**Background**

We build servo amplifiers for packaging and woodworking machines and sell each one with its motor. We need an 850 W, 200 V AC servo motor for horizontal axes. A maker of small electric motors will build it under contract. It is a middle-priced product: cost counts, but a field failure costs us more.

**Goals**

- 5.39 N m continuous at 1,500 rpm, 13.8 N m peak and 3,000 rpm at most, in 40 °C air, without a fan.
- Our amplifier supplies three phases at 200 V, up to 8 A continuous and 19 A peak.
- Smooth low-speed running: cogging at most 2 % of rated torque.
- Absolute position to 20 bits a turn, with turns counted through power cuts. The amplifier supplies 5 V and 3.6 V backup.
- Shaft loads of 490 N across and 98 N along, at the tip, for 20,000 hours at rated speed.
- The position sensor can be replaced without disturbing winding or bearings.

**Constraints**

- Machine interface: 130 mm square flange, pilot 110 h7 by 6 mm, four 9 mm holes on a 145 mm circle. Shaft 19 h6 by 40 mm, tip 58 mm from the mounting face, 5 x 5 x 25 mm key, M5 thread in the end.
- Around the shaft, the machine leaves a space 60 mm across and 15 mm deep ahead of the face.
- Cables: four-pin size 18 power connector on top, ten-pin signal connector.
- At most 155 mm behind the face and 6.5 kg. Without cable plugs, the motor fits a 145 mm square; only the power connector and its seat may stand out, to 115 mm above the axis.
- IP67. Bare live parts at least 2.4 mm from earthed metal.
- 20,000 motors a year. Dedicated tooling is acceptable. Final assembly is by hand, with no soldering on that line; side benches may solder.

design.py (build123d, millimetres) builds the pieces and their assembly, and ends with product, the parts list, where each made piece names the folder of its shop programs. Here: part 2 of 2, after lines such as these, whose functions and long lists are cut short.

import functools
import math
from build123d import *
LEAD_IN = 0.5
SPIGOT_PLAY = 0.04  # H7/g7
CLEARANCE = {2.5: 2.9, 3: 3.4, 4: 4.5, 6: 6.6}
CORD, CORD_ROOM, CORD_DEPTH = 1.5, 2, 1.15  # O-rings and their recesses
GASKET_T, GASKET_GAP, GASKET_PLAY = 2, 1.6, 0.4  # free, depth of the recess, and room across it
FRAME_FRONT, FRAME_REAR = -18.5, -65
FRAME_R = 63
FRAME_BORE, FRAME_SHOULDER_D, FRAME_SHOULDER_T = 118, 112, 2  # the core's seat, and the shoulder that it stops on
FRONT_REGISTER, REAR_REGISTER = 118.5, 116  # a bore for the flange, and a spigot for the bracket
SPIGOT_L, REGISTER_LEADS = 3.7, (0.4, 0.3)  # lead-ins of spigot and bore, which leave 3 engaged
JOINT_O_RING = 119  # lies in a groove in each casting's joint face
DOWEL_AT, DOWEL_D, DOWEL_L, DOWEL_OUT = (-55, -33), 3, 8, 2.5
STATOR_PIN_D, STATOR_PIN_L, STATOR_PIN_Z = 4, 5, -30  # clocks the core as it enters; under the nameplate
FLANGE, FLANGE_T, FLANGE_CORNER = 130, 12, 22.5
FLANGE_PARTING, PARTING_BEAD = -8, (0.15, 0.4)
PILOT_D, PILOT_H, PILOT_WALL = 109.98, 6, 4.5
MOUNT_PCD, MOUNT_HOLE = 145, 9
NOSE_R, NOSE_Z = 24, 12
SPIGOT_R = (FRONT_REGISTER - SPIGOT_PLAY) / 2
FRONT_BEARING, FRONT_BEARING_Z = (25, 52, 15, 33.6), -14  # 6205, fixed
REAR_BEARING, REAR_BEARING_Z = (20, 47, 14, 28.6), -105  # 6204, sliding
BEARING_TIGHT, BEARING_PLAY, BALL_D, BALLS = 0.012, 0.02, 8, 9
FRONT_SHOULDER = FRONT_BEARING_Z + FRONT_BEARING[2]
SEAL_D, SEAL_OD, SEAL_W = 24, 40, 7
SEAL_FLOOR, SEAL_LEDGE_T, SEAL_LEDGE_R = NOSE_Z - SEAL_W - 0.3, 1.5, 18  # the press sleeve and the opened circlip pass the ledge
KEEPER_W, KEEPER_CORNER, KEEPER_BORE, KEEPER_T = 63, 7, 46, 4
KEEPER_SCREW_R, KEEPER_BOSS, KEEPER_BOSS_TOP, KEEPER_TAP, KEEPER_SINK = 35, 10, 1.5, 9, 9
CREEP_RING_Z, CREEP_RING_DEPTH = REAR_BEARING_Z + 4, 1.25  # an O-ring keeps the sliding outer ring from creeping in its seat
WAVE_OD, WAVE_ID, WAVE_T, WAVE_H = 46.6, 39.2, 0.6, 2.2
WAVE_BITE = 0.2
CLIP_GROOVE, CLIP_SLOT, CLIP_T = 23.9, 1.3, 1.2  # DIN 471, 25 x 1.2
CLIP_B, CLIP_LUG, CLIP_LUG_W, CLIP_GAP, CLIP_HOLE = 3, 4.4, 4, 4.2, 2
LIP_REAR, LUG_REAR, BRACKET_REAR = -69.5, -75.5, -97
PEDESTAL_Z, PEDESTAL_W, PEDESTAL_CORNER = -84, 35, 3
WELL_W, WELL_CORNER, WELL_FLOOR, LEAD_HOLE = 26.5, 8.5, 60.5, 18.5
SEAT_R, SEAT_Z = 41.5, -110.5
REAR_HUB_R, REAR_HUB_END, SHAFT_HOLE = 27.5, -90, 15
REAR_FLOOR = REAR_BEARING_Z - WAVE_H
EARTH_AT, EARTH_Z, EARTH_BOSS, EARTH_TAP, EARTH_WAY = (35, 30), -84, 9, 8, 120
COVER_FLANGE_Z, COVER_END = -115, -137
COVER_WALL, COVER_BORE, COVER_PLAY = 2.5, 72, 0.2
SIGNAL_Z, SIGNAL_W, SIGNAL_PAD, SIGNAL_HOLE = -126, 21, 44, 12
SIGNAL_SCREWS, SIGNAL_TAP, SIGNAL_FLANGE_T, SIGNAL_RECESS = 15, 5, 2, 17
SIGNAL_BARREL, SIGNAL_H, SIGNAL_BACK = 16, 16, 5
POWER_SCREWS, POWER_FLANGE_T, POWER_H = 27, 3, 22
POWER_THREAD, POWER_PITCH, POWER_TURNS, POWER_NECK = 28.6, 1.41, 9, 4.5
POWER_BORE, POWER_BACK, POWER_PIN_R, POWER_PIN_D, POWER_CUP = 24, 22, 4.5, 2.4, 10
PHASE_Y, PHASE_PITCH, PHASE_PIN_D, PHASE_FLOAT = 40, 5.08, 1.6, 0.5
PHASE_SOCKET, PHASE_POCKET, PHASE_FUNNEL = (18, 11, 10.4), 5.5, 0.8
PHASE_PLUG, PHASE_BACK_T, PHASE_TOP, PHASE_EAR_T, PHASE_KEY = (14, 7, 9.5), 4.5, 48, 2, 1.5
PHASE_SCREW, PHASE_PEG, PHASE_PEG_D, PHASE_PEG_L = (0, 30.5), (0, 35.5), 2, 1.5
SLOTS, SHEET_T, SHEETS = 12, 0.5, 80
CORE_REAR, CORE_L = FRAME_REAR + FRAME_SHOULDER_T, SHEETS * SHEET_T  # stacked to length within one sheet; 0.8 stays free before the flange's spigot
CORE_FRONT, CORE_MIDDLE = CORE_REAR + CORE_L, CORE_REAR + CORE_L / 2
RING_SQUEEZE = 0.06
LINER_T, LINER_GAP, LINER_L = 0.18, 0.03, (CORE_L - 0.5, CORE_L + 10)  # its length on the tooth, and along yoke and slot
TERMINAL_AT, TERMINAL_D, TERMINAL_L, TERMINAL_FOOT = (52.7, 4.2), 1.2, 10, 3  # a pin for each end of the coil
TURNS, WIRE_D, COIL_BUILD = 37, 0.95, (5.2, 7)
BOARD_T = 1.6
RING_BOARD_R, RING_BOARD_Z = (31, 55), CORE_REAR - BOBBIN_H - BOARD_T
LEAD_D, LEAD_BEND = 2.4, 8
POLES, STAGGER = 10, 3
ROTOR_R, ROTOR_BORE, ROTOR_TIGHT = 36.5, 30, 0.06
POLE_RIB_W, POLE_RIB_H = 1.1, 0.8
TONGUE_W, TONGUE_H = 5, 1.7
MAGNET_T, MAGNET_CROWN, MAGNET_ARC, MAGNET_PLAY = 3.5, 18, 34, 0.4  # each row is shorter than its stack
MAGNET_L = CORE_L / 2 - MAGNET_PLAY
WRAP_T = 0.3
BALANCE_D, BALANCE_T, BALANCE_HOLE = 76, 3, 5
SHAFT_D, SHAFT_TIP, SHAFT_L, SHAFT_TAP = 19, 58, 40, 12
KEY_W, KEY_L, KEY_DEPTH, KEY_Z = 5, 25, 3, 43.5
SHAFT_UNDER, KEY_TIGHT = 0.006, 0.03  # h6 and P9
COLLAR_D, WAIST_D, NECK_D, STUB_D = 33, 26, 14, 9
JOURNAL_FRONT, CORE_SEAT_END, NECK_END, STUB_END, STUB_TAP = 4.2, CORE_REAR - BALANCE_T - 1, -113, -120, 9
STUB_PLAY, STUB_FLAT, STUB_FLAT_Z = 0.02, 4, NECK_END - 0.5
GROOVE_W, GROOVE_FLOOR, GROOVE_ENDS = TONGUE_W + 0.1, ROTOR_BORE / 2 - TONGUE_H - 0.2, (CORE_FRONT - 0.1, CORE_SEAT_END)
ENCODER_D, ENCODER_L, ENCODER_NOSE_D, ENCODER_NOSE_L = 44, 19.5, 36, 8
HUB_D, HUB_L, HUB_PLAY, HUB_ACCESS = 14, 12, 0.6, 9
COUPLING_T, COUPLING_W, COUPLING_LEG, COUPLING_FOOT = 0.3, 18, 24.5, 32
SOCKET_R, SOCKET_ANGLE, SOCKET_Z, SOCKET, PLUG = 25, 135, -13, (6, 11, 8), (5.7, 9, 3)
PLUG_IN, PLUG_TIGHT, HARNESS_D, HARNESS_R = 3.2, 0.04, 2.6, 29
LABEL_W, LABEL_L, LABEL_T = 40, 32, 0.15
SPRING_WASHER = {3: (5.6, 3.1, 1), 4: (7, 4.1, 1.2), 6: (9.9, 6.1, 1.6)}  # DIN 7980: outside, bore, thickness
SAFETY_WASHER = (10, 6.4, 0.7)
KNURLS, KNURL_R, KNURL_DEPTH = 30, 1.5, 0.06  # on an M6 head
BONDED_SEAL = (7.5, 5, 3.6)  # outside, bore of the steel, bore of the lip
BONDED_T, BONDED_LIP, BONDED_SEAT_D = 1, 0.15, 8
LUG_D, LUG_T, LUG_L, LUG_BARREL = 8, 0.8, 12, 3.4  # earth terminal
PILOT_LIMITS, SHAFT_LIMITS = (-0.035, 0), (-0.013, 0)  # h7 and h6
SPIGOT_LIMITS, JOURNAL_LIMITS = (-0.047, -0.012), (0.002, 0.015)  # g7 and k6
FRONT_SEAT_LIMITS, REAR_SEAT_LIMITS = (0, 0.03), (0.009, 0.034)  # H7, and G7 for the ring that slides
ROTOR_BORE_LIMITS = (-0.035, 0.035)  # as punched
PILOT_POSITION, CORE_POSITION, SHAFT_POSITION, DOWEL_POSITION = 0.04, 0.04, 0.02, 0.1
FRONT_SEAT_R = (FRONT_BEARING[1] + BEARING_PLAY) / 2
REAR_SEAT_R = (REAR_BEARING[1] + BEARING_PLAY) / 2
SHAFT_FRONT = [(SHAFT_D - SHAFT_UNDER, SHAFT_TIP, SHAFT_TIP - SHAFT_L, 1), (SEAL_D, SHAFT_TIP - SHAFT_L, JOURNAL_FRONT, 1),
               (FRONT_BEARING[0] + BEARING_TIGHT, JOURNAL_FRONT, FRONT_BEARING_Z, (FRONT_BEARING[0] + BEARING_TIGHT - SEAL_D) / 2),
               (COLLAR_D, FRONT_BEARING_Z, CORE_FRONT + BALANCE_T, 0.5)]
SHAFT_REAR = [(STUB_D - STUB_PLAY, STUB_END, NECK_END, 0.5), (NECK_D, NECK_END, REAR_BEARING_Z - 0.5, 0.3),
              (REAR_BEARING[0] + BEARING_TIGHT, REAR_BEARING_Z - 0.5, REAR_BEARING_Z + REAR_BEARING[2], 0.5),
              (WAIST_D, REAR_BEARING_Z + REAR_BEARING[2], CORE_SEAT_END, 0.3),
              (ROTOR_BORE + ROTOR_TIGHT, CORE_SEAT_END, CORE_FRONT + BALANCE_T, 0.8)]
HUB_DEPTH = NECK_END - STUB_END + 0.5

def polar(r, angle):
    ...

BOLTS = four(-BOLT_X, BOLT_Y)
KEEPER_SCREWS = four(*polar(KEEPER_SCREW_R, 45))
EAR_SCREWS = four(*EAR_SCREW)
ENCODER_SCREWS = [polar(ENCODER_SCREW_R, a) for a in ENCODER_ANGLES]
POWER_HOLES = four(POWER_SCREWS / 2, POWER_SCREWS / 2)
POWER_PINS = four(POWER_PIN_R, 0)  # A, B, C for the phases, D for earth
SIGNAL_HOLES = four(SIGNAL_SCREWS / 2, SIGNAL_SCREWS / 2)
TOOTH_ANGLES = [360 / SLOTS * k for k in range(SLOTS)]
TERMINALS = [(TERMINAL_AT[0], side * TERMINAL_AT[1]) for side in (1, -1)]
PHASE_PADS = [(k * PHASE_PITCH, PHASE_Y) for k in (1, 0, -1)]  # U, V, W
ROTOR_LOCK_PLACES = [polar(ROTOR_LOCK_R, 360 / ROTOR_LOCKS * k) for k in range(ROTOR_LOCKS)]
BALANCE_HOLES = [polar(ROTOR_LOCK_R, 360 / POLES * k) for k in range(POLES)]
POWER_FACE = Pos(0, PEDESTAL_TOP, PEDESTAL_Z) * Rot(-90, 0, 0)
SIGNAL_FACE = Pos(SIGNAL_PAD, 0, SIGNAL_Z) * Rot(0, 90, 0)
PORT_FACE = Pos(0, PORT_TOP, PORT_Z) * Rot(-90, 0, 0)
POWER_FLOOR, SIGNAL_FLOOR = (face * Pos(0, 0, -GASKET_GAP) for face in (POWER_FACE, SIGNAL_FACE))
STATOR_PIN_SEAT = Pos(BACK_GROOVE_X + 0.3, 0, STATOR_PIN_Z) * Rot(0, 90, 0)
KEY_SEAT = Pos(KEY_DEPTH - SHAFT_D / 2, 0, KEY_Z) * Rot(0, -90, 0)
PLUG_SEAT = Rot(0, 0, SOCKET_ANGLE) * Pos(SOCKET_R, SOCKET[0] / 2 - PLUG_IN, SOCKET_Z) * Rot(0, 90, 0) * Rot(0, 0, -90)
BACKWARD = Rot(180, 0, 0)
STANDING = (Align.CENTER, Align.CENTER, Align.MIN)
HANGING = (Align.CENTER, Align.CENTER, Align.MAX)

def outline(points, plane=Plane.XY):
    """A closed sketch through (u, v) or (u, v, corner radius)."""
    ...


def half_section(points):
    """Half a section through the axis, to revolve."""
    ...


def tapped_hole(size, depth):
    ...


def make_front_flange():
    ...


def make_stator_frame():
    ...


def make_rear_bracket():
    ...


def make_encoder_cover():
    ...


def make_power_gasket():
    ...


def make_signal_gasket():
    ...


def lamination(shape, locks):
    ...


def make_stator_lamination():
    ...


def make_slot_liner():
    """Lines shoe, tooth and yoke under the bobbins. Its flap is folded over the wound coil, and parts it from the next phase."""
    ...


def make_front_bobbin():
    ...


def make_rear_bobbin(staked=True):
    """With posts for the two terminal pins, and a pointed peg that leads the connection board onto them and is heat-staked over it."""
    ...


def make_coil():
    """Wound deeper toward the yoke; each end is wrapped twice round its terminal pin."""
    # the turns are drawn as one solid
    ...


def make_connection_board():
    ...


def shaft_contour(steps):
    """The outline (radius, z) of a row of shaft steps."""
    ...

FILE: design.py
def make_shaft():
    with BuildPart() as shaft:
        revolve(half_section([(0, SHAFT_TIP), *shaft_contour(SHAFT_FRONT), *reversed(shaft_contour(SHAFT_REAR)), (0, STUB_END)]), Axis.Z)
        with BuildSketch(Plane.XZ):  # circlip groove
            with Locations((CLIP_GROOVE / 2, FRONT_SHOULDER)):
                Rectangle(2, CLIP_SLOT, align=Align.MIN)
        revolve(axis=Axis.Z, mode=Mode.SUBTRACT)
        with BuildSketch(Plane(KEY_SEAT)):  # keyway, P9
            SlotOverall(KEY_L, KEY_W - KEY_TIGHT)
        extrude(amount=KEY_DEPTH, mode=Mode.SUBTRACT)
        with BuildSketch(Plane.YZ.offset(GROOVE_FLOOR)):  # groove for the laminations' tongues
            with Locations((0, sum(GROOVE_ENDS) / 2)):
                SlotCenterToCenter(GROOVE_ENDS[0] - GROOVE_ENDS[1], GROOVE_W, rotation=90)
        extrude(amount=2 * TONGUE_H, mode=Mode.SUBTRACT)
        with Locations((STUB_FLAT, 0, STUB_FLAT_Z)):  # the flat keeps the encoder at its angle to the poles
            Box(STUB_D, STUB_D, STUB_D, align=(Align.MIN, Align.CENTER, Align.MAX), mode=Mode.SUBTRACT)
        with Locations((0, 0, SHAFT_TIP)):
            add(tapped_hole(5, SHAFT_TAP), mode=Mode.SUBTRACT)
        with Locations(Pos(0, 0, STUB_END) * BACKWARD):
            add(tapped_hole(4, STUB_TAP), mode=Mode.SUBTRACT)
    return shaft.part


def rotor_outline():
    """The poles stand half the stagger off the tongue; the second stack is turned over."""
    with BuildSketch() as sheet:
        Circle(ROTOR_R)
        with PolarLocations(ROTOR_R, POLES, start_angle=180 / POLES + STAGGER / 2):
            RectangleRounded(2 * POLE_RIB_H, POLE_RIB_W, 0.3)
        Circle(ROTOR_BORE / 2, mode=Mode.SUBTRACT)
        with Locations((ROTOR_BORE / 2, 0)):
            RectangleRounded(2 * TONGUE_H, TONGUE_W, 0.3)
    return sheet.sketch


def make_rotor_lamination():
    return lamination(rotor_outline(), ROTOR_LOCK_PLACES)


def make_magnet():
    with BuildPart() as magnet:
        with BuildSketch():
            with Locations((ROTOR_R + MAGNET_T - MAGNET_CROWN, 0)):
                Circle(MAGNET_CROWN)
            Polygon((0, 0), polar(2 * ROTOR_R, -MAGNET_ARC / 2), polar(2 * ROTOR_R, MAGNET_ARC / 2), align=None, mode=Mode.INTERSECT)
            Circle(ROTOR_R, mode=Mode.SUBTRACT)
        extrude(amount=MAGNET_L)
    return magnet.part


def make_rotor_wrap():
    """Roving drawn taut from crown to crown of one row of magnets."""
    with BuildPart() as wrap:
        for radius, mode in ((MAGNET_CROWN + WRAP_T, Mode.ADD), (MAGNET_CROWN, Mode.SUBTRACT)):
            with BuildSketch():
                RegularPolygon(ROTOR_R + MAGNET_T - MAGNET_CROWN, POLES)
                offset(amount=radius)
            extrude(amount=MAGNET_L, mode=mode)
    return wrap.part


def make_balance_ring():
    with BuildPart() as ring:
        Cylinder(BALANCE_D / 2, BALANCE_T, align=STANDING)
        Hole(ROTOR_BORE / 2)
        with Locations(*BALANCE_HOLES):  # take balancing putty, and clear the interlocks
            Hole(BALANCE_HOLE / 2)
        with Locations((0, 0, BALANCE_T)):
            Cone(ROTOR_BORE / 2, ROTOR_BORE / 2 + LEAD_IN, LEAD_IN, align=HANGING, mode=Mode.SUBTRACT)
    return ring.part


def make_bearing_keeper():
    with BuildPart() as keeper:
        with BuildSketch():
            RectangleRounded(KEEPER_W, KEEPER_W, KEEPER_CORNER)
        extrude(amount=KEEPER_T)
        Hole(KEEPER_BORE / 2)
        with Locations(*[Pos(x, y) * BACKWARD for x, y in KEEPER_SCREWS]):  # the heads centre it
            CounterSinkHole(CLEARANCE[4] / 2, KEEPER_SINK / 2, counter_sink_angle=90)
    return keeper.part


# ---------------------------------------------------------------- encoder

def make_harness_plug(under=0):
    """Its nose is at x = 0; a rib on top keys it."""
    with BuildPart() as plug:
        Box(PLUG[0], PLUG[1] - under, PLUG[2], align=(Align.MAX, Align.CENTER, Align.CENTER))
        with Locations((0, 0, PLUG[2] / 2)):
            Box(PLUG[0], PLUG[1] / 3, 1, align=(Align.MAX, Align.CENTER, Align.MIN))
    return plug.part


def make_encoder_body():
    """Holds bearings, code disc, reading head and board. z = 0 is the shaft's shoulder, as in the unit's other two parts."""
    bore, nose, r = (HUB_D + HUB_PLAY) / 2, ENCODER_NOSE_D / 2, ENCODER_D / 2
    with BuildPart() as body:
        revolve(half_section([(bore, 0), (nose, 0, 0.5), (nose, -ENCODER_NOSE_L), (r, -ENCODER_NOSE_L), (r, -ENCODER_L, 1), (HUB_ACCESS / 2, -ENCODER_L),
                              (HUB_ACCESS / 2, -HUB_L - HUB_PLAY), (bore, -HUB_L - HUB_PLAY)]), Axis.Z)
        with Locations(PLUG_SEAT * Pos(SOCKET[0] / 2 - PLUG_IN, 0, -0.5)):
            Box(*SOCKET)
        with Locations(PLUG_SEAT):
            add(make_harness_plug(PLUG_TIGHT), mode=Mode.SUBTRACT)
    return body.part


def make_encoder_shaft():
    """A blind hollow shaft; a flat in its bore clocks it."""
    with BuildPart() as shaft:
        revolve(half_section([(STUB_D / 2, -LEAD_IN), (STUB_D / 2 + LEAD_IN, 0), (HUB_D / 2, 0), (HUB_D / 2, -HUB_L), (CLEARANCE[4] / 2, -HUB_L),
                              (CLEARANCE[4] / 2, -HUB_DEPTH), (STUB_D / 2, -HUB_DEPTH)]), Axis.Z)
        with Locations((STUB_FLAT + STUB_PLAY, 0, -2 * LEAD_IN)):
            Box(1, STUB_D / 2, HUB_DEPTH, align=(Align.MIN, Align.CENTER, Align.MAX))
    return shaft.part


def make_encoder_coupling():
    """Stiff in torsion only; the slits that let its ring float are left off."""
    ring, deck = -ENCODER_NOSE_L, SEAT_Z - NECK_END
    with BuildPart() as coupling:
        with BuildSketch(Plane.XY.offset(deck)):  # feet
            RectangleRounded(2 * COUPLING_FOOT, COUPLING_W, 3)
            Rectangle(2 * COUPLING_LEG, COUPLING_W, mode=Mode.SUBTRACT)
            with Locations(*ENCODER_SCREWS):
                Circle(3.2 / 2, mode=Mode.SUBTRACT)
        extrude(amount=-COUPLING_T)
        with Locations(*[(side * (COUPLING_LEG - COUPLING_T / 2), 0, ring) for side in (1, -1)]):  # legs
            Box(COUPLING_T, COUPLING_W, deck - ring, align=STANDING)
        with BuildSketch(Plane.XY.offset(ring)):
            Circle(ENCODER_D / 2)
            Rectangle(2 * COUPLING_LEG, COUPLING_W)
            Circle(ENCODER_NOSE_D / 2, mode=Mode.SUBTRACT)
        extrude(amount=COUPLING_T)
    return coupling.part


# ---------------------------------------------------------------- bought parts

def make_power_receptacle():
    crest, root = POWER_THREAD / 2, POWER_THREAD / 2 - 0.55 * POWER_PITCH
    # the thread is drawn as rings
    thread = [p for k in range(POWER_TURNS) for p in ((root, POWER_FLANGE_T + POWER_NECK + k * POWER_PITCH),
                                                      (crest, POWER_FLANGE_T + POWER_NECK + (k + 0.4) * POWER_PITCH),
                                                      (crest, POWER_FLANGE_T + POWER_NECK + (k + 0.6) * POWER_PITCH))]
    with BuildPart() as receptacle:
        with BuildSketch():
            RectangleRounded(PEDESTAL_W, PEDESTAL_W, PEDESTAL_CORNER)
            with Locations(*POWER_HOLES):
                Circle(CLEARANCE[3] / 2, mode=Mode.SUBTRACT)
        extrude(amount=POWER_FLANGE_T)
        revolve(half_section([(0, -POWER_CUP / 2), (POWER_BACK / 2, -POWER_CUP / 2), (POWER_BACK / 2, 1), (root, 1), *thread,
                         (root, POWER_FLANGE_T + POWER_NECK + POWER_TURNS * POWER_PITCH), (root, POWER_H, 0.5), (POWER_BORE / 2, POWER_H),
                         (POWER_BORE / 2, 2 * POWER_FLANGE_T), (0, 2 * POWER_FLANGE_T)]), Axis.Z)
        with Locations((0, POWER_BORE / 2, 0)):  # polarising key
            Box(2, 2, POWER_H - 1, align=STANDING)
        with Locations(*POWER_PINS):  # pins and solder cups
            Cylinder(POWER_PIN_D / 2, POWER_H - 3, align=STANDING)
            Cylinder(POWER_PIN_D / 2 + 0.6, POWER_CUP, align=HANGING)
    return receptacle.part


def keyed_outline(play):
    """The phase plug's nose, with one corner cut off."""
    x, y = PHASE_PLUG[0] / 2 + play, PHASE_PLUG[1] / 2 + play
    return [(-x, PHASE_Y - y), (x - PHASE_KEY, PHASE_Y - y), (x, PHASE_Y - y + PHASE_KEY), (x, PHASE_Y + y), (-x, PHASE_Y + y)]


def make_phase_socket():
    """Hangs from the board's rear face at z = 0; a funnel leads the plug in."""
    mouth = -PHASE_SOCKET[2]
    with BuildPart() as socket:
        with Locations((0, PHASE_Y)):
            Box(*PHASE_SOCKET, align=HANGING)
        extrude(outline(keyed_outline(PHASE_FLOAT), Plane.XY.offset(mouth)), amount=PHASE_POCKET, mode=Mode.SUBTRACT)
        chamfer(socket.faces().sort_by(Axis.Z)[0].inner_wires()[0].edges(), PHASE_FUNNEL)
        with Locations(*[(x, y, mouth + 1.5) for x, y in PHASE_PADS]):  # pins and solder tails
            Cylinder(PHASE_PIN_D / 2, BOARD_T - mouth - 0.5, align=STANDING)
    return socket.part


def make_phase_plug():
    """Stands on its pad at z = 0. Its contacts float, and its leads leave toward the pedestal."""
    width, depth, height = PHASE_PLUG
    with BuildPart() as plug:
        with Locations((0, PHASE_TOP)):
            Box(width, PHASE_TOP - PHASE_Y + depth / 2, PHASE_BACK_T, align=(Align.CENTER, Align.MAX, Align.MIN))
        chamfer(plug.edges().filter_by(Axis.Y).group_by(Axis.Z)[0], 1)
        extrude(outline(keyed_outline(0), Plane.XY.offset(PHASE_BACK_T)), amount=height - PHASE_BACK_T)
        with BuildSketch():  # ear
            with Locations((0, (PHASE_SCREW[1] + PHASE_Y) / 2)):
                SlotCenterToCenter(PHASE_Y - PHASE_SCREW[1], SPRING_WASHER[3][0] + 1, rotation=90)
            with Locations(PHASE_SCREW):
                Circle(CLEARANCE[3] / 2, mode=Mode.SUBTRACT)
        extrude(amount=PHASE_EAR_T)
        with Locations(PHASE_PEG):
            Cylinder(PHASE_PEG_D / 2, PHASE_PEG_L, align=HANGING)
        with Locations(*[(x, y, height) for x, y in PHASE_PADS]):
            Hole(PHASE_PIN_D / 2, PHASE_POCKET)
    return plug.part


def make_terminal_pin():
    with BuildPart() as pin:  # without its knurl
        Cylinder(TERMINAL_D / 2, TERMINAL_L, align=STANDING)
        chamfer(pin.edges().filter_by(GeomType.CIRCLE), TERMINAL_D / 3)
    return pin.part


def make_signal_receptacle():
    with BuildPart() as receptacle:
        with BuildSketch():
            RectangleRounded(SIGNAL_W, SIGNAL_W, PEDESTAL_CORNER)
            with Locations(*SIGNAL_HOLES):
                Circle(CLEARANCE[2.5] / 2, mode=Mode.SUBTRACT)
        extrude(amount=SIGNAL_FLANGE_T)
        r = SIGNAL_BARREL / 2
        revolve(half_section([(0, -SIGNAL_BACK), (SIGNAL_HOLE / 2 - 0.7, -SIGNAL_BACK), (SIGNAL_HOLE / 2 - 0.7, 1), (r - 0.5, 1), (r - 0.5, SIGNAL_H / 2), (r, SIGNAL_H / 2),
                         (r, SIGNAL_H, 0.5), (r - 1.5, SIGNAL_H), (r - 1.5, 6), (0, 6)]), Axis.Z)
        with Locations((0, r - 1.5, 0)):  # polarising key
            Box(1.5, 1.5, SIGNAL_H - 1, align=STANDING)
        for row, count in ((-2.4, 3), (0, 4), (2.4, 3)):
            with Locations((0, row)):
                with GridLocations(2.4, 0, count, 1):
                    Cylinder(0.5, SIGNAL_H - 3, align=STANDING)
    return receptacle.part


def make_bearing_inner(bore, outside, width, ring):
    with BuildPart() as inner:
        revolve(half_section([(bore / 2, 0, 0.6), (ring / 2, 0), (ring / 2, width), (bore / 2, width, 0.6)]), Axis.Z)
        with Locations((0, 0, width / 2)):  # raceway
            Torus((bore + outside) / 4, BALL_D / 2 + 0.02, mode=Mode.SUBTRACT)
    return inner.part


def make_bearing_outer(bore, outside, width, ring):
    with BuildPart() as outer:  # ring, seals and balls as one solid
        revolve(half_section([(ring / 2 + 0.3, 0), (outside / 2, 0, 0.6), (outside / 2, width, 0.6), (ring / 2 + 0.3, width)]), Axis.Z)
        with Locations((0, 0, width / 2)):
            with PolarLocations((bore + outside) / 4, BALLS):
                Sphere(BALL_D / 2)
    return outer.part


def make_shaft_seal():
    """Its back lies on z = 0; lip and spring face outward, against oil and water."""
    r, room = SEAL_D / 2, (SEAL_OD - SEAL_D) / 2
    case = [(0.93, 0), (1, 0.1), (1, 0.9), (0.93, 1), (0.76, 1), (0.72, 0.95), (0.72, 0.28)]
    lip = [(0.3, 0.28), (0.25, 0.42), (0.3, 0.56), (0.3, 0.76), (0.36, 0.8), (0.36, 0.88), (0.3, 0.95), (0.23, 0.95), (0, 0.72), (0.205, 0.28), (0.22, 0)]
    with BuildPart() as seal:
        revolve(half_section([(r + a * room, b * SEAL_W) for a, b in case] + [(r + a * SEAL_W, b * SEAL_W) for a, b in lip]), Axis.Z)
        with Locations((0, 0, 0.66 * SEAL_W)):
            Torus(r + 0.34 * SEAL_W, 0.07 * SEAL_W)  # garter spring
    return seal.part


def make_wave_washer():
    rise = (WAVE_H + WAVE_BITE - WAVE_T) / 2
    rims = [Edge.make_spline([(*polar(d / 2, a), rise + polar(rise, 3 * a)[0]) for a in range(0, 360, 10)], periodic=True) for d in (WAVE_ID, WAVE_OD)]
    with BuildPart() as washer:
        extrude(Face.make_surface_from_curves(*rims), amount=WAVE_T, dir=(0, 0, 1))
    return washer.part


def make_circlip():
    inner, across = CLIP_GROOVE / 2, (CLIP_GAP + CLIP_LUG_W) / 2
    with BuildPart() as ring:
        with BuildSketch() as flat:
            with Locations((0, 0.2 * CLIP_B)):
                Circle(inner + 0.8 * CLIP_B)
            with Locations((-across, -0.6 * inner), (across, -0.6 * inner)):
                Rectangle(CLIP_LUG_W, inner + CLIP_LUG, align=(Align.CENTER, Align.MAX))
            Circle(inner + CLIP_LUG, mode=Mode.INTERSECT)
            Circle(inner, mode=Mode.SUBTRACT)
            Rectangle(CLIP_GAP, inner + 2 * CLIP_LUG, align=(Align.CENTER, Align.MAX), mode=Mode.SUBTRACT)
            fillet(flat.vertices(), 0.15 * CLIP_B)
            down = math.sqrt((inner + CLIP_LUG - CLIP_HOLE) ** 2 - across**2)
            with Locations((-across, -down), (across, -down)):
                Circle(CLIP_HOLE / 2, mode=Mode.SUBTRACT)
        extrude(amount=CLIP_T)
    return ring.part


def make_key():
    with BuildPart() as key:
        with BuildSketch():
            SlotOverall(KEY_L, KEY_W)
        extrude(amount=KEY_W)
        chamfer(key.edges().filter_by(Plane.XY), 0.3)
    return key.part


def make_dowel(size, length):
    with BuildPart() as pin:  # ISO 2338, m6
        Cylinder(size / 2, length, align=STANDING)
        chamfer(pin.edges().filter_by(GeomType.CIRCLE), size / 10)
    return pin.part


def make_o_ring(bore):
    with BuildPart() as ring:
        Torus((bore + CORD) / 2, CORD / 2)
    return ring.part


def make_bonded_ring():
    outside, web, _ = BONDED_SEAL
    with BuildPart() as ring:
        Cylinder(outside / 2, BONDED_T, align=STANDING)
        Hole(web / 2)
    return ring.part


def make_bonded_lip():
    _, web, bore = BONDED_SEAL
    under = [(bore / 2 + share * (web - bore) / 2, z) for share, z in ((0, 0.3 * BONDED_T), (0.25, -BONDED_LIP), (0.5, -BONDED_LIP), (1, 0))]
    with BuildPart() as lip:
        revolve(half_section(under + [(r, BONDED_T - z) for r, z in reversed(under)]), Axis.Z)
    return lip.part


def make_earth_terminal():
    with BuildPart() as terminal:
        Cylinder(LUG_D / 2, LUG_T, align=STANDING)
        Box(LUG_L - 4, LUG_BARREL - 0.6, LUG_T, align=(Align.MIN, Align.CENTER, Align.MIN))
        Hole(4.3 / 2)
        with BuildSketch(Plane.YZ.offset(LUG_L)):
            with Locations((0, LUG_BARREL / 2)):
                Circle(LUG_BARREL / 2)
                Circle(LUG_BARREL / 2 - LUG_T - 0.05, mode=Mode.SUBTRACT)
        extrude(amount=-5)
    return terminal.part


def make_nameplate():
    with BuildPart() as label:
        with BuildSketch():
            Circle(FRAME_R + LABEL_T)
            Circle(FRAME_R, mode=Mode.SUBTRACT)
            Rectangle(FLANGE, LABEL_W, align=(Align.MIN, Align.CENTER), mode=Mode.INTERSECT)
        extrude(amount=LABEL_L / 2, both=True)
    return label.part


def make_spring_washer(size):
    outside, bore, thick = SPRING_WASHER[size]
    with BuildPart() as washer:
        Cylinder(outside / 2, thick, align=STANDING)
        Hole(bore / 2)
        with Locations(Pos(outside / 2, 0, thick / 2) * Rot(30, 0, 0)):
            Box(outside * 0.6, 0.25, 4 * thick, mode=Mode.SUBTRACT)
    return washer.part


def make_safety_washer():
    outside, bore, thick = SAFETY_WASHER
    with BuildPart() as washer:  # drawn pressed flat and without its serrations
        Cylinder(outside / 2, thick, align=STANDING)
        Hole(bore / 2)
    return washer.part


def make_cap_screw(size, length):
    head, hexagon = {4: (7, 3), 6: (10, 5)}[size]  # ISO 4762
    with BuildPart() as screw:
        Cylinder(head / 2, size, align=STANDING)
        Cylinder(size / 2, length, align=HANGING)
        rims = screw.edges().filter_by(GeomType.CIRCLE).sort_by(Axis.Z)
        chamfer([rims[0], rims[-1]], size / 10)
        with BuildSketch(Plane.XY.offset(size / 6)):  # straight knurl
            with PolarLocations(head / 2 + (KNURL_R - KNURL_DEPTH) * size / 6, KNURLS):
                Circle(KNURL_R * size / 6)
        extrude(amount=size, mode=Mode.SUBTRACT)
        with BuildSketch(Plane.XY.offset(size)):
            RegularPolygon(hexagon / 2, 6, major_radius=False)
        extrude(amount=-0.55 * size, mode=Mode.SUBTRACT)
    return screw.part


def make_pan_screw(size, length):
    head, high = {2.5: (5, 2.1), 3: (5.6, 2.4), 4: (8, 3.1)}[size]  # ISO 7045
    with BuildPart() as screw:
        Cylinder(head / 2, high, align=STANDING)
        fillet(screw.edges().sort_by(Axis.Z)[-1], high / 2)
        Cylinder(size / 2, length, align=HANGING)
        with BuildSketch(Plane.XY.offset(high)):
            Rectangle(size, size / 5)
            Rectangle(size / 5, size)
        extrude(amount=-0.55 * high, mode=Mode.SUBTRACT)
    return screw.part


def make_keeper_screw():
    sink = (KEEPER_SINK - 4) / 2
    with BuildPart() as screw:  # ISO 10642 M4 x 12
        revolve(half_section([(0, 0), (KEEPER_SINK / 2, 0), (2, -sink), (2, -11.6), (1.6, -12), (0, -12)]), Axis.Z)
        with BuildSketch():
            RegularPolygon(2.5 / 2, 6, major_radius=False)
        extrude(amount=-1.5, mode=Mode.SUBTRACT)
    return screw.part


# ---------------------------------------------------------------- assembly

MOTOR = Location(Plane(origin=(0, 0, FLANGE / 2), x_dir=(0, 1, 0), z_dir=(1, 0, 0)))  # lying on a side, shaft along +x
TEETH = [MOTOR * Rot(0, 0, a) * Pos(-RING_SQUEEZE, 0) for a in TOOTH_ANGLES]
ROWS = [MOTOR * Pos(0, 0, CORE_MIDDLE) * turn for turn in (Rot(), BACKWARD)]  # the rotor's two stacks
POWER_SEAT, SIGNAL_SEAT, PORT_SEAT = MOTOR * POWER_FACE, MOTOR * SIGNAL_FACE, MOTOR * PORT_FACE
ENCODER = MOTOR * Pos(0, 0, NECK_END)
REAR_BOBBINS = [tooth * Pos(0, 0, CORE_REAR) * BACKWARD for tooth in TEETH]
EARTH = MOTOR * Pos(*EARTH_AT, EARTH_Z) * Rot(0, 0, EARTH_WAY)
SQUEEZED = Pos(0, 0, (GASKET_GAP - GASKET_T) / 2)
FRONT, REAR, ABOVE, FAR_SIDE, NEAR_SIDE = [1, 0, 0], [-1, 0, 0], [0, 0, 1], [0, 1, 0], [0, -1, 0]


def at(z, x=0, y=0):
    return MOTOR * Pos(x, y, z)


def copies(name, count):
    return [f"{name}-{k + 1}" for k in range(count)]


def put(names, way, travel):
    return {"put": [names] if isinstance(names, str) else names, "from": way, "travel": travel}


def limited(nominal, drawn, z, limits, **more):
    """A round face about the axis, with its limits counted from the size as drawn."""
    return {"at": [0, drawn / 2, z], "size": [round(nominal + limit - drawn, 3) for limit in limits], **more}


def via(place, point, heading):
    """A point on a cable's way."""
    spot = (place * Pos(*point)).position
    return ["housing", list(spot), list(((place * Pos(*point) * Pos(*heading)).position - spot).normalized())]


def to_pin(pin, below=0):
    """A lead's way up the pedestal to its solder cup."""
    return via(POWER_SEAT, (*pin, -POWER_CUP - below), (0, 0, 1))


def phase_lead(pad, pin):
    """Straight up the pedestal from the phase plug, with no slack."""
    return [via(MOTOR, (pad[0], PHASE_TOP, REAR_HUB_END + PHASE_BACK_T / 2), (0, 1, 0)), to_pin(pin)]


def earth_lead():
    """Joins two points of the bracket, and is half as long as the way round by the shaft."""
    x, y, z = LEAD_BEND + 1, WELL_FLOOR - LEAD_BEND, EARTH_Z + LUG_BARREL
    return [via(EARTH, (LUG_L, 0, LUG_BARREL / 2), (1, 0, 0)), via(MOTOR, (x, y, z), (-1, 0, 0)),
            via(MOTOR, (0, y + x, z + 0.5), (0, 1, 0)), to_pin(POWER_PINS[3])]


def harness():
    """Lies round the encoder, long enough to be plugged in before the cover closes."""
    turn = [via(ENCODER, (*polar(HARNESS_R, a), SOCKET_Z), (*polar(1, a - 90), 0)) for a in (300, 255, 210)]
    return [via(SIGNAL_SEAT, (0, 0, -SIGNAL_BACK), (0, 0, -1)), via(ENCODER, (SIGNAL_PAD - SIGNAL_BACK - 9.5, -6, SOCKET_Z), (*polar(1, 245), 0)),
            *turn, via(ENCODER * PLUG_SEAT, (-PLUG[0], 0, 0), (1, 0, 0))]


if __name__ == "__main__":
    stator_sheet, rotor_sheet, magnet, wrap = make_stator_lamination(), make_rotor_lamination(), make_magnet(), make_rotor_wrap()
    front_bobbin, rear_bobbin, coil, balance_ring = make_front_bobbin(), make_rear_bobbin(), make_coil(), make_balance_ring()
    liner, terminal_pin, dowel, frame_o_ring = make_slot_liner(), make_terminal_pin(), make_dowel(DOWEL_D, DOWEL_L), make_o_ring(JOINT_O_RING)
    frame_screw, keeper_screw = make_cap_screw(6, 25), make_keeper_screw()
    m3_screw, short_screw, signal_screw = make_pan_screw(3, 12), make_pan_screw(3, 8), make_pan_screw(2.5, 6)
    m3_washer, m4_washer, m6_washer, front_washer = make_spring_washer(3), make_spring_washer(4), make_spring_washer(6), make_safety_washer()

    assembly = Compound(children=[
        MOTOR * make_stator_frame(),  # Stator frame-1
        MOTOR * make_front_flange(),  # Front flange-1
        MOTOR * make_rear_bracket(),  # Rear bracket-1
        MOTOR * make_encoder_cover(),  # Encoder cover-1
        *[at(FLANGE_PARTING, x, y) * front_washer for x, y in BOLTS],  # Front washer
        *[at(FLANGE_PARTING + SAFETY_WASHER[2], x, y) * frame_screw for x, y in BOLTS],  # Front screw
        *[at(LUG_REAR, x, y) * BACKWARD * m6_washer for x, y in BOLTS],  # Rear washer
        *[at(LUG_REAR - SPRING_WASHER[6][2], x, y) * BACKWARD * frame_screw for x, y in BOLTS],  # Rear screw
        *[at(z, *DOWEL_AT) * dowel for z in (FRAME_FRONT + DOWEL_OUT - DOWEL_L, FRAME_REAR - DOWEL_OUT)],  # Dowel
        *[at(z) * frame_o_ring for z in (FRAME_FRONT + CORD_DEPTH / 2, FRAME_REAR - CORD_DEPTH / 2)],  # Frame O-ring
        at(SEAT_Z - CORD_DEPTH / 2) * make_o_ring(COVER_BORE),  # Cover O-ring-1
        *[at(COVER_FLANGE_Z, x, y) * BACKWARD * m3_washer for x, y in EAR_SCREWS],  # Cover washer
        *[at(COVER_FLANGE_Z - SPRING_WASHER[3][2], x, y) * BACKWARD * m3_screw for x, y in EAR_SCREWS],  # Cover screw
        PORT_SEAT * make_bonded_ring(),  # Port seal ring-1
        PORT_SEAT * make_bonded_lip(),  # Port seal lip-1
        PORT_SEAT * Pos(0, 0, BONDED_T) * make_pan_screw(3, 6),  # Port screw-1
        MOTOR * STATOR_PIN_SEAT * make_dowel(STATOR_PIN_D, STATOR_PIN_L),  # Stator pin-1
        at(CORE_MIDDLE) * make_nameplate(),  # Nameplate-1
        *[tooth * Pos(0, 0, CORE_REAR + k * SHEET_T) * stator_sheet for tooth in TEETH for k in range(SHEETS)],  # Stator lamination
        *[tooth * Pos(0, 0, CORE_MIDDLE) * turn * liner for tooth in TEETH for turn in (Rot(), BACKWARD)],  # Slot liner
        *[tooth * Pos(0, 0, CORE_FRONT) * front_bobbin for tooth in TEETH],  # Front bobbin
        *[place * rear_bobbin for place in REAR_BOBBINS],  # Rear bobbin
        *[place * Pos(x, y, TERMINAL_FOOT) * terminal_pin for place in REAR_BOBBINS for x, y in TERMINALS],  # Terminal pin
        *[tooth * Pos(0, 0, CORE_MIDDLE) * coil for tooth in TEETH],  # Coil
        at(RING_BOARD_Z) * make_connection_board(),  # Connection board-1
        at(RING_BOARD_Z) * make_phase_socket(),  # Phase socket-1
        MOTOR * make_shaft(),  # Shaft-1
        MOTOR * KEY_SEAT * make_key(),  # Key-1
        *[row * Pos(0, 0, k * SHEET_T) * rotor_sheet for row in ROWS for k in range(SHEETS // 2)],  # Rotor lamination
        *[row * Pos(0, 0, MAGNET_PLAY / 2) * Rot(0, 0, STAGGER / 2 + 360 / POLES * k) * magnet for row in ROWS for k in range(POLES)],  # Magnet
        *[row * Pos(0, 0, MAGNET_PLAY / 2) * Rot(0, 0, STAGGER / 2) * wrap for row in ROWS],  # Rotor wrap

        *[at(z) * balance_ring for z in (CORE_FRONT, CORE_REAR - BALANCE_T)],  # Balance ring
        at(FRONT_BEARING_Z) * make_bearing_inner(*FRONT_BEARING),  # Front bearing inner-1
        at(FRONT_BEARING_Z) * make_bearing_outer(*FRONT_BEARING),  # Front bearing outer-1
        at(REAR_BEARING_Z) * make_bearing_inner(*REAR_BEARING),  # Rear bearing inner-1
        at(REAR_BEARING_Z) * make_bearing_outer(*REAR_BEARING),  # Rear bearing outer-1
        at(FRONT_SHOULDER) * make_circlip(),  # Circlip-1
        at(FRONT_BEARING_Z - KEEPER_T) * make_bearing_keeper(),  # Bearing keeper-1
        *[at(FRONT_BEARING_Z - KEEPER_T, x, y) * BACKWARD * keeper_screw for x, y in KEEPER_SCREWS],  # Keeper screw
        at(CREEP_RING_Z) * make_o_ring(REAR_BEARING[1]),  # Bearing O-ring-1
        at(REAR_FLOOR) * make_wave_washer(),  # Wave washer-1
        at(SEAL_FLOOR) * make_shaft_seal(),  # Shaft seal-1
        MOTOR * POWER_FLOOR * SQUEEZED * make_power_gasket(),  # Power gasket-1
        POWER_SEAT * make_power_receptacle(),  # Power receptacle-1
        *[POWER_SEAT * Pos(x, y, POWER_FLANGE_T) * m3_washer for x, y in POWER_HOLES],  # Power washer
        *[POWER_SEAT * Pos(x, y, POWER_FLANGE_T + SPRING_WASHER[3][2]) * m3_screw for x, y in POWER_HOLES],  # Power screw
        at(REAR_HUB_END) * make_phase_plug(),  # Phase plug-1
        at(REAR_HUB_END + PHASE_EAR_T, *PHASE_SCREW) * m3_washer,  # Plug washer-1
        at(REAR_HUB_END + PHASE_EAR_T + SPRING_WASHER[3][2], *PHASE_SCREW) * short_screw,  # Plug screw-1
        EARTH * make_earth_terminal(),  # Earth terminal-1
        EARTH * Pos(0, 0, LUG_T) * m4_washer,  # Earth washer-1
        EARTH * Pos(0, 0, LUG_T + SPRING_WASHER[4][2]) * make_pan_screw(4, 8),  # Earth screw-1
        ENCODER * make_encoder_body(),  # Encoder body-1
        ENCODER * make_encoder_shaft(),  # Encoder shaft-1
        ENCODER * make_encoder_coupling(),  # Encoder coupling-1
        at(NECK_END - HUB_L) * BACKWARD * m4_washer,  # Hub washer-1
        at(NECK_END - HUB_L - SPRING_WASHER[4][2]) * BACKWARD * make_cap_screw(4, 12),  # Hub screw-1
        *[at(SEAT_Z - COUPLING_T, x, y) * BACKWARD * m3_washer for x, y in ENCODER_SCREWS],  # Encoder washer
        *[at(SEAT_Z - COUPLING_T - SPRING_WASHER[3][2], x, y) * BACKWARD * short_screw for x, y in ENCODER_SCREWS],  # Encoder screw
        ENCODER * PLUG_SEAT * make_harness_plug(),  # Harness plug-1
        MOTOR * SIGNAL_FLOOR * SQUEEZED * make_signal_gasket(),  # Signal gasket-1
        SIGNAL_SEAT * make_signal_receptacle(),  # Signal receptacle-1
        *[SIGNAL_SEAT * Pos(x, y, SIGNAL_FLANGE_T) * signal_screw for x, y in SIGNAL_HOLES],  # Signal screw
    ])

    stacks = [copies("Stator lamination", SLOTS * SHEETS)[k * SHEETS:(k + 1) * SHEETS] for k in range(SLOTS)]
    rotor_sheets, magnets = copies("Rotor lamination", SHEETS), copies("Magnet", 2 * POLES)
    rotor_stacks = [rotor_sheets[:SHEETS // 2], rotor_sheets[SHEETS // 2:]]
    black, lamination_steel = "#1d1f20 paint", "electrical steel M400-50A"
    lock_washers = {size: {"bought": f"spring lock washer M{size}, DIN 7980, square section, {bore} x {outside} x {thick}",
                           "material": "zinc steel", "finish": "zinc steel"} for size, (outside, bore, thick) in SPRING_WASHER.items()}
    bonded = f"bonded seal M3, {BONDED_SEAL[2]} x {BONDED_SEAL[0]} x {BONDED_T}, nitrile"
    encoder = "absolute optical servo encoder 44 x 20, hollow shaft 9, 20 bit, turn counter on backup cell, RS-485 4 Mbit/s, 5 V 0.15 A, 115 C"
    phase_connector = {"material": "PPS-GF40", "finish": "black plastic", "grams": 3}
    liners, terminal_pins = copies("Slot liner", 2 * SLOTS), copies("Terminal pin", 2 * SLOTS)

    product = {
        "name": "AC servo motor, 130 mm flange, 850 W",
        "yearly": 20000,
        "pieces": {
            "Stator frame": {"folder": "stator_frame", "material": "aluminium 6063-T6", "finish": black},
            "Front flange": {"folder": "front_flange", "material": "aluminium A380", "finish": black},
            "Rear bracket": {"folder": "rear_bracket", "material": "aluminium A380", "finish": black},
            "Encoder cover": {"folder": "encoder_cover", "material": "aluminium A380", "finish": black},
            "Stator lamination": {"folder": "stator_lamination", "material": lamination_steel, "finish": "grey steel"},
            "Front bobbin": {"folder": "front_bobbin", "material": "PPS-GF40", "finish": "ivory plastic"},
            "Rear bobbin": {"folder": "rear_bobbin", "material": "PPS-GF40", "finish": "ivory plastic", "set": True},
            "Connection board": {"folder": "connection_board", "material": "FR4", "finish": "green plastic"},
            "Shaft": {"folder": "shaft", "material": "steel C45", "finish": "bright steel"},
            "Rotor lamination": {"folder": "rotor_lamination", "material": lamination_steel, "finish": "grey steel"},
            "Balance ring": {"folder": "balance_ring", "material": "brass C260", "finish": "brass"},
            "Bearing keeper": {"folder": "bearing_keeper", "material": "structural steel S355", "finish": "zinc steel"},
            "Power gasket": {"folder": "power_gasket", "material": "rubber NBR", "finish": "black rubber"},
            "Signal gasket": {"folder": "signal_gasket", "material": "rubber NBR", "finish": "black rubber"},
            "Coil": {"bought": f"enamelled copper winding wire {WIRE_D} mm, class F, coil of {TURNS} turns", "material": "copper", "finish": "copper",
                     "grams": 30},  # the wire is bought, and the maker winds it on the tooth
            "Slot liner": {"bought": f"slot insulation paper on the reel, aramid-PET-aramid {LINER_T} x {LINER_L[1]:g}, class F", "material": "PET",
                           "finish": "white plastic", "grams": 0.33},  # the paper is bought, and the winder cuts, creases and folds it
            "Magnet": {"bought": f"sintered NdFeB arc magnet N45SH, 22 x {MAGNET_L} x {MAGNET_T}, nickel plated", "material": "NdFeB", "finish": "nickel", "grams": 9.3},
            "Rotor wrap": {"bought": "aramid roving band, 0.3 thick", "material": "aramid fabric", "finish": "#c9a93c plastic",
                           "grams": 2},
            # both bearings are of the sealed kind, greased for life
            "Front bearing inner": {"bought": "BEARING 6205"},
            "Front bearing outer": {"bought": "BEARING 6205"},
            "Rear bearing inner": {"bought": "BEARING 6204"},
            "Rear bearing outer": {"bought": "BEARING 6204"},
            "Shaft seal": {"bought": f"rotary shaft seal {SEAL_D} x {SEAL_OD} x {SEAL_W}, type A, nbr", "material": "rubber", "finish": "black rubber", "grams": 12},
            "Wave washer": {"bought": "wave spring washer for bearing 6204, 46.6 x 39.2 x 0.6, free height 3.5, 105 N at 2.2", "material": "spring steel",
                            "finish": "bright steel", "grams": 2.3, "flexible": True},
            "Circlip": {"bought": "shaft circlip DIN 471 25 x 1.2, groove 23.9 x 1.3", "material": "spring steel",
                        "finish": "blackened spring steel", "grams": 1.8, "flexible": True},
            "Key": {"bought": "parallel key DIN6885 A 5 x 5 x 25, steel C45", "material": "steel C45", "finish": "bright steel", "grams": 4.7},
            "Frame O-ring": {"bought": f"ORING {JOINT_O_RING}x{CORD}"},
            "Bearing O-ring": {"bought": f"ORING {REAR_BEARING[1]}x{CORD}"},
            "Cover O-ring": {"bought": "ORING 72x1.5"},
            "Port seal ring": {"bought": bonded, "material": "zinc steel", "finish": "blackened steel", "grams": 0.19},
            "Port seal lip": {"bought": bonded, "material": "rubber", "finish": "black rubber", "grams": 0.01},
            "Dowel": {"bought": "ISO2338 3x8"},
            "Stator pin": {"bought": "ISO2338 4x5"},
            "Encoder body": {"bought": encoder, "material": "aluminium", "finish": "aluminium", "grams": 52},
            "Encoder shaft": {"bought": encoder, "material": "stainless steel", "finish": "bright steel", "grams": 10},
            "Encoder coupling": {"bought": encoder, "material": "stainless spring steel 301", "finish": "bright steel", "grams": 3, "flexible": True},
            "Harness plug": {"bought": "wire-to-board plug JST GH, 7 poles, 50 V 1 A", "material": "PBT-GF30", "finish": "ivory plastic", "grams": 0.2},
            "Terminal pin": {"bought": f"tinned bronze terminal pin {TERMINAL_D} x {TERMINAL_L}, knurled foot", "material": "phosphor bronze", "finish": "tin", "grams": 0.1},
            "Phase socket": {"bought": "blind-mate board socket, 3 poles, 5.08 pitch, keyed, 300 V 20 A, 150 C", **phase_connector},
            "Phase plug": {"bought": "blind-mate crimp plug with screw ear, 3 poles, 5.08 pitch, keyed, 300 V 20 A, 150 C", **phase_connector},
            "Power receptacle": {"bought": "circular connector CE05-2A18-10PD, 4 pins, 500 V 23 A, IP67", "material": "aluminium",
                                 "finish": "#42484d paint", "grams": 32},
            "Signal receptacle": {"bought": "circular connector CM10-R10P, 10 pins, 3 A, IP67", "material": "zinc", "finish": "nickel", "grams": 14},
            "Earth terminal": {"bought": "crimp ring lug DIN 46234 M4, 1.5 mm2", "material": "copper, tinned", "finish": "tin", "grams": 0.6},
            "Nameplate": {"bought": "self-adhesive polyester label 40 x 32", "material": "PET", "finish": "light grey plastic", "grams": 0.3},
            "Front screw": {"bought": "ISO4762 M6x25", "finish": "zinc steel"},
            "Rear screw": {"bought": "ISO4762 M6x25", "finish": "zinc steel"},
            "Keeper screw": {"bought": "ISO10642 M4x12", "finish": "zinc steel"},
            "Hub screw": {"bought": "ISO4762 M4x12"},
            "Cover screw": {"bought": "ISO7045 M3x12", "finish": "zinc steel"},
            "Power screw": {"bought": "ISO7045 M3x12", "finish": "zinc steel"},
            "Encoder screw": {"bought": "ISO7045 M3x8", "finish": "zinc steel"},
            "Plug screw": {"bought": "ISO7045 M3x8", "finish": "zinc steel"},
            "Signal screw": {"bought": "ISO7045 M2.5x6", "finish": "zinc steel"},
            "Earth screw": {"bought": "ISO7045 M4x8", "finish": "zinc steel"},
            "Port screw": {"bought": "ISO7045 M3x6", "finish": "blackened steel"},
            "Front washer": {"bought": "serrated safety lock washer M6, 6.4 x 10 x 0.7", "material": "zinc steel", "finish": "zinc steel"},
            "Rear washer": lock_washers[6],
            "Hub washer": lock_washers[4],
            "Encoder washer": lock_washers[3],
            "Plug washer": lock_washers[3],
            "Earth washer": lock_washers[4],
            "Cover washer": lock_washers[3],
            "Power washer": lock_washers[3],
        },
        "bodies": {
            "housing": ["Stator frame-1"],
            "rotor": ["Shaft-1", "Key-1", *rotor_sheets, *magnets, *copies("Rotor wrap", 2), *copies("Balance ring", 2), "Front bearing inner-1",
                      "Rear bearing inner-1", "Circlip-1", "Encoder shaft-1", "Hub washer-1", "Hub screw-1"],
        },
        "joins": [
            *[[a, b, "press"] for stack in stacks + rotor_stacks for a, b in zip(stack, stack[1:])],
            *[[stacks[k - 1][end], stacks[k][end], "weld"] for k in range(SLOTS) for end in (0, -1)],
            [stacks[0][0], "Stator frame-1", "press"],
            ["Stator pin-1", "Stator frame-1", "press"],  # driven in wet with a sealant for its hole
            # vacuum impregnation bonds coils, liners, bobbins and teeth
            *[[name, stacks[k // 2][SHEETS // 2], "glue"] for k, name in enumerate(liners)],
            *[[f"Coil-{k + 1}", f"{half} bobbin-{k + 1}", "glue"] for k in range(SLOTS) for half in ("Front", "Rear")],
            *[[f"{half} bobbin-{k + 1}", stacks[k][end], "glue"] for k in range(SLOTS) for half, end in (("Front", -1), ("Rear", 0))],
            *[[name, "Connection board-1", "stake"] for name in copies("Rear bobbin", SLOTS)],
            *[[name, f"{other}-{k // 2 + 1}", how] for k, name in enumerate(terminal_pins) for other, how in (("Rear bobbin", "press"), ("Coil", "solder"))],
            *[[name, "Connection board-1", "solder"] for name in [*terminal_pins, "Phase socket-1"]],
            *[[name, "Shaft-1", "press"] for name in [*rotor_sheets, *copies("Balance ring", 2), "Front bearing inner-1", "Rear bearing inner-1", "Key-1"]],
            *[[name, rotor_stacks[k // POLES][SHEETS // 4], "glue"] for k, name in enumerate(magnets)],
            *[[name, f"Rotor wrap-{k // POLES + 1}", "glue"] for k, name in enumerate(magnets)],
            *[[name, "Stator frame-1", "press"] for name in copies("Dowel", 2)],  # m6 in H7, drawn at nominal size
            ["Shaft seal-1", "Front flange-1", "press"],  # its rubber is sold oversize, and drawn as fitted
            ["Harness plug-1", "Encoder body-1", "press"],  # its latch is left off
            ["Nameplate-1", "Stator frame-1", "glue"],
            # screws without a lock washer have medium thread locker, and can be undone
            *[[name, "Front flange-1", "glue"] for name in copies("Keeper screw", 4)],
            *[[name, "Encoder cover-1", "glue"] for name in [*copies("Signal screw", 4), "Port screw-1"]],
        ],
        "joints": [{"name": "shaft", "type": "hinge", "on": "housing", "moves": "rotor", "at": list(at(CORE_MIDDLE).position), "axis": FRONT}],
        "drives": [{"joint": "shaft", "by": ["Coil-1", "Magnet-1"], "rated": 5.39, "peak": 13.8, "speed": 18000, "brake": False}],
        # Power: 200 V three-phase from the amplifier, 6.9 A rated, 17 A peak. Pins A, B, C of the power receptacle feed U, V, W
        #   of the connection board through leads of 1.5 mm2 and the phase plug; pin D goes to the earth screw in the rear bracket.
        # Encoder: 5 V, 0.15 A from the amplifier, and 3.6 V from its backup cell. The seven-core harness carries both,
        #   the RS-485 pair and frame ground from the signal receptacle to the encoder's socket.
        # There is no brake or fan. Fuses, overload protection and the stop circuit are the amplifier's; the motor never hangs on the mains.
        "cables": [
            *[{"d": LEAD_D, "finish": f"{colour} plastic", "through": phase_lead(pad, pin)}
              for colour, pad, pin in zip(("red", "white", "blue"), PHASE_PADS, POWER_PINS)],
            {"d": LEAD_D, "finish": "green plastic", "through": earth_lead()},
            {"d": HARNESS_D, "finish": "grey plastic", "through": harness()},
        ],
        "order": [
            # wound segments, closed into a ring
            *[{"group": f"segment {k + 1}", "steps": [
                {"put": [stack[0]]}, *[put(name, FRONT, 5) for name in stack[1:]],
                *[put(liners[2 * k + n], [0, *polar(1, TOOTH_ANGLES[k] + side)], 20) for n, side in enumerate((90, -90))],
                put(f"Front bobbin-{k + 1}", FRONT, 35), put(f"Rear bobbin-{k + 1}", REAR, 35), put(terminal_pins[2 * k:2 * k + 2], REAR, 15),
                {"put": [f"Coil-{k + 1}"], "in_place": "wound"}]} for k, stack in enumerate(stacks)],
            {"put": ["@segment 1"]},
            *[put(f"@segment {k + 1}", FRONT, 70) for k in range(1, SLOTS)],
            # the hot frame goes on until its shoulder meets the core
            {"group": "frame", "steps": [{"put": ["Stator frame-1"]}, put("Stator pin-1", FAR_SIDE, 15)]},
            put("@frame", REAR, 70),
            {"group": "board", "steps": [{"put": ["Connection board-1"]}, put("Phase socket-1", REAR, 10)]},
            put("@board", REAR, 20),
            put("Dowel-1", FRONT, 15), put("Dowel-2", REAR, 15),
            # the front bearing is clamped in the flange while its keeper lies open
            {"group": "flange", "steps": [
                {"put": ["Front flange-1"]}, put(["Front bearing inner-1", "Front bearing outer-1"], REAR, 30),
                put("Bearing keeper-1", REAR, 20), put(copies("Keeper screw", 4), REAR, 25), put("Frame O-ring-1", REAR, 15)]},
            {"group": "rotor", "steps": [
                {"put": ["Shaft-1"]},
                # the sheets leave the die as two interlocked stacks, and each stack is pressed on whole
                *[put(name, REAR, 110) for name in ["Balance ring-1", *reversed(rotor_stacks[0]), *rotor_stacks[1], "Balance ring-2"]],
                *[put(name, [0, *polar(1, (-1) ** (k // POLES) * (STAGGER / 2 + 360 / POLES * k))], 15) for k, name in enumerate(magnets)],
                *[{"put": [name], "in_place": "wound"} for name in copies("Rotor wrap", 2)],
                put(["Rear bearing inner-1", "Rear bearing outer-1"], REAR, 40),
                # a sleeve through the seal's bore presses the inner ring on, and the circlip follows the same way
                put("@flange", FRONT, 90), put("Circlip-1", FRONT, 65)]},
            put("@rotor", FRONT, 120),
            put(copies("Front washer", 4), FRONT, 25), put(copies("Front screw", 4), FRONT, 40),  # all M6 to 4 N m
            # the rear bracket is wired on the bench; the phase plug hangs on the receptacle's leads, and goes down the pedestal ahead of it
            {"group": "bracket", "steps": [
                {"put": ["Rear bracket-1"]}, put("Power gasket-1", ABOVE, 15),
                {"put": ["Phase plug-1"], "path": [[PHASE_PEG_L + 0.3, 0, 0], [0, 0, 60]]}, put("Power receptacle-1", ABOVE, 25),
                put(copies("Power washer", 4), ABOVE, 25), put(copies("Power screw", 4), ABOVE, 35),
                put("Plug washer-1", FRONT, 30), put("Plug screw-1", FRONT, 35),
                put("Earth terminal-1", FRONT, 30), put("Earth washer-1", FRONT, 30), put("Earth screw-1", FRONT, 35),
                put("Wave washer-1", FRONT, 50), put("Bearing O-ring-1", FRONT, 45), put("Frame O-ring-2", FRONT, 15)]},
            put("@bracket", REAR, 65),
            put(copies("Rear washer", 4), REAR, 30), put(copies("Rear screw", 4), REAR, 50),
            # the encoder is clamped to the shaft before its coupling is screwed down, and then stores its angle to the poles
            put(["Encoder body-1", "Encoder shaft-1", "Encoder coupling-1"], REAR, 20), put("Hub washer-1", REAR, 20), put("Hub screw-1", REAR, 25),
            put(copies("Encoder washer", 2), REAR, 30), put(copies("Encoder screw", 2), REAR, 35),
            # the plug comes with the cover's harness, and is pushed home just before the cover closes
            put("Harness plug-1", [0, *polar(1, SOCKET_ANGLE + 90)], 10),
            {"group": "cover", "steps": [
                {"put": ["Encoder cover-1"]}, put("Signal gasket-1", FAR_SIDE, 10), put("Signal receptacle-1", FAR_SIDE, 20),
                put(copies("Signal screw", 4), FAR_SIDE, 30)]},
            put("Cover O-ring-1", REAR, 25),
            put("@cover", REAR, 35),
            put(copies("Cover washer", 4), REAR, 30), put(copies("Cover screw", 4), REAR, 40),
            put("Shaft seal-1", FRONT, 60),
            # after the leak test
            put(["Port seal ring-1", "Port seal lip-1"], ABOVE, 15), put("Port screw-1", ABOVE, 15),
            put("Key-1", NEAR_SIDE, 15), put("Nameplate-1", FAR_SIDE, 15),
        ],
        "show": [{"move": {"shaft": -90}, "seconds": 0.8}, {"move": {"shaft": -180}, "seconds": 0.8}, {"move": {"shaft": 0}, "seconds": 1},
                 {"move": {"shaft": 1080}, "seconds": 3.5, "steady": True}],
        "carries": [{"on": ["Shaft-1"], "newtons": 490}],
        "stands": False,
        "mounted": ["Front flange-1"],
        "tolerances": {
            "Front flange": {"features": [
                limited(round(PILOT_D), PILOT_D, PILOT_H / 2, PILOT_LIMITS, position=PILOT_POSITION),
                limited(FRONT_REGISTER, 2 * SPIGOT_R, FRAME_FRONT - SPIGOT_L / 2, SPIGOT_LIMITS),
                limited(FRONT_BEARING[1], 2 * FRONT_SEAT_R, FRONT_BEARING_Z + FRONT_BEARING[2] / 2, FRONT_SEAT_LIMITS),
                {"at": [*DOWEL_AT, FRAME_FRONT + DOWEL_OUT / 2], "position": DOWEL_POSITION}]},
            # core seat and dowel holes are gauged before the shrink fit; the registers, and the seat's position to them, after it
            "Stator frame": {"features": [
                {"at": [0, FRAME_BORE / 2, CORE_MIDDLE], "size": "H7", "position": CORE_POSITION},
                {"at": [0, FRONT_REGISTER / 2, FRAME_FRONT - SPIGOT_L / 2], "size": "H7"},
                limited(REAR_REGISTER, REAR_REGISTER - SPIGOT_PLAY, FRAME_REAR - SPIGOT_L / 2, SPIGOT_LIMITS),
                *[{"at": [*DOWEL_AT, z], "position": DOWEL_POSITION} for z in (FRAME_FRONT - DOWEL_OUT, FRAME_REAR + DOWEL_OUT)]]},
            "Rear bracket": {"features": [
                {"at": [0, REAR_REGISTER / 2, FRAME_REAR - SPIGOT_L / 2], "size": "H7"},
                *[limited(REAR_BEARING[1], 2 * REAR_SEAT_R, CREEP_RING_Z + side * CORD_ROOM, REAR_SEAT_LIMITS) for side in (1, -1)],
                {"at": [*DOWEL_AT, FRAME_REAR - DOWEL_OUT / 2], "position": DOWEL_POSITION}]},
            "Shaft": {"features": [
                limited(SHAFT_D, SHAFT_D - SHAFT_UNDER, SHAFT_TIP - SHAFT_L / 2, SHAFT_LIMITS, position=SHAFT_POSITION),
                {"at": [0, SEAL_D / 2, NOSE_Z], "size": "h8", "ra": 0.4},
                *[limited(bore, bore + BEARING_TIGHT, z + width / 2, JOURNAL_LIMITS)
                  for (bore, _, width, _), z in ((FRONT_BEARING, FRONT_BEARING_Z), (REAR_BEARING, REAR_BEARING_Z))]]},
            "Rotor lamination": {"features": [limited(ROTOR_BORE, ROTOR_BORE, SHEET_T / 2, ROTOR_BORE_LIMITS)]},
        },
        "spec": {
            "grams": 5500, "size": [SHAFT_TIP - COVER_END, FLANGE, None], "volts": 200, "watts": 850, "ip": 67,
            "mates": [["Front flange-1", f"PCD {MOUNT_PCD}"], ["Shaft-1", "M5"]],
            "loads": [{"on": "Shaft-1", "newtons": 490, "way": [0, 0, -1], "at": list(at(SHAFT_TIP).position)},
                      {"on": "Shaft-1", "newtons": 98, "way": REAR, "at": list(at(SHAFT_TIP).position)},
                      {"joint": "shaft", "newton_metres": 13.8}],
        },
    }
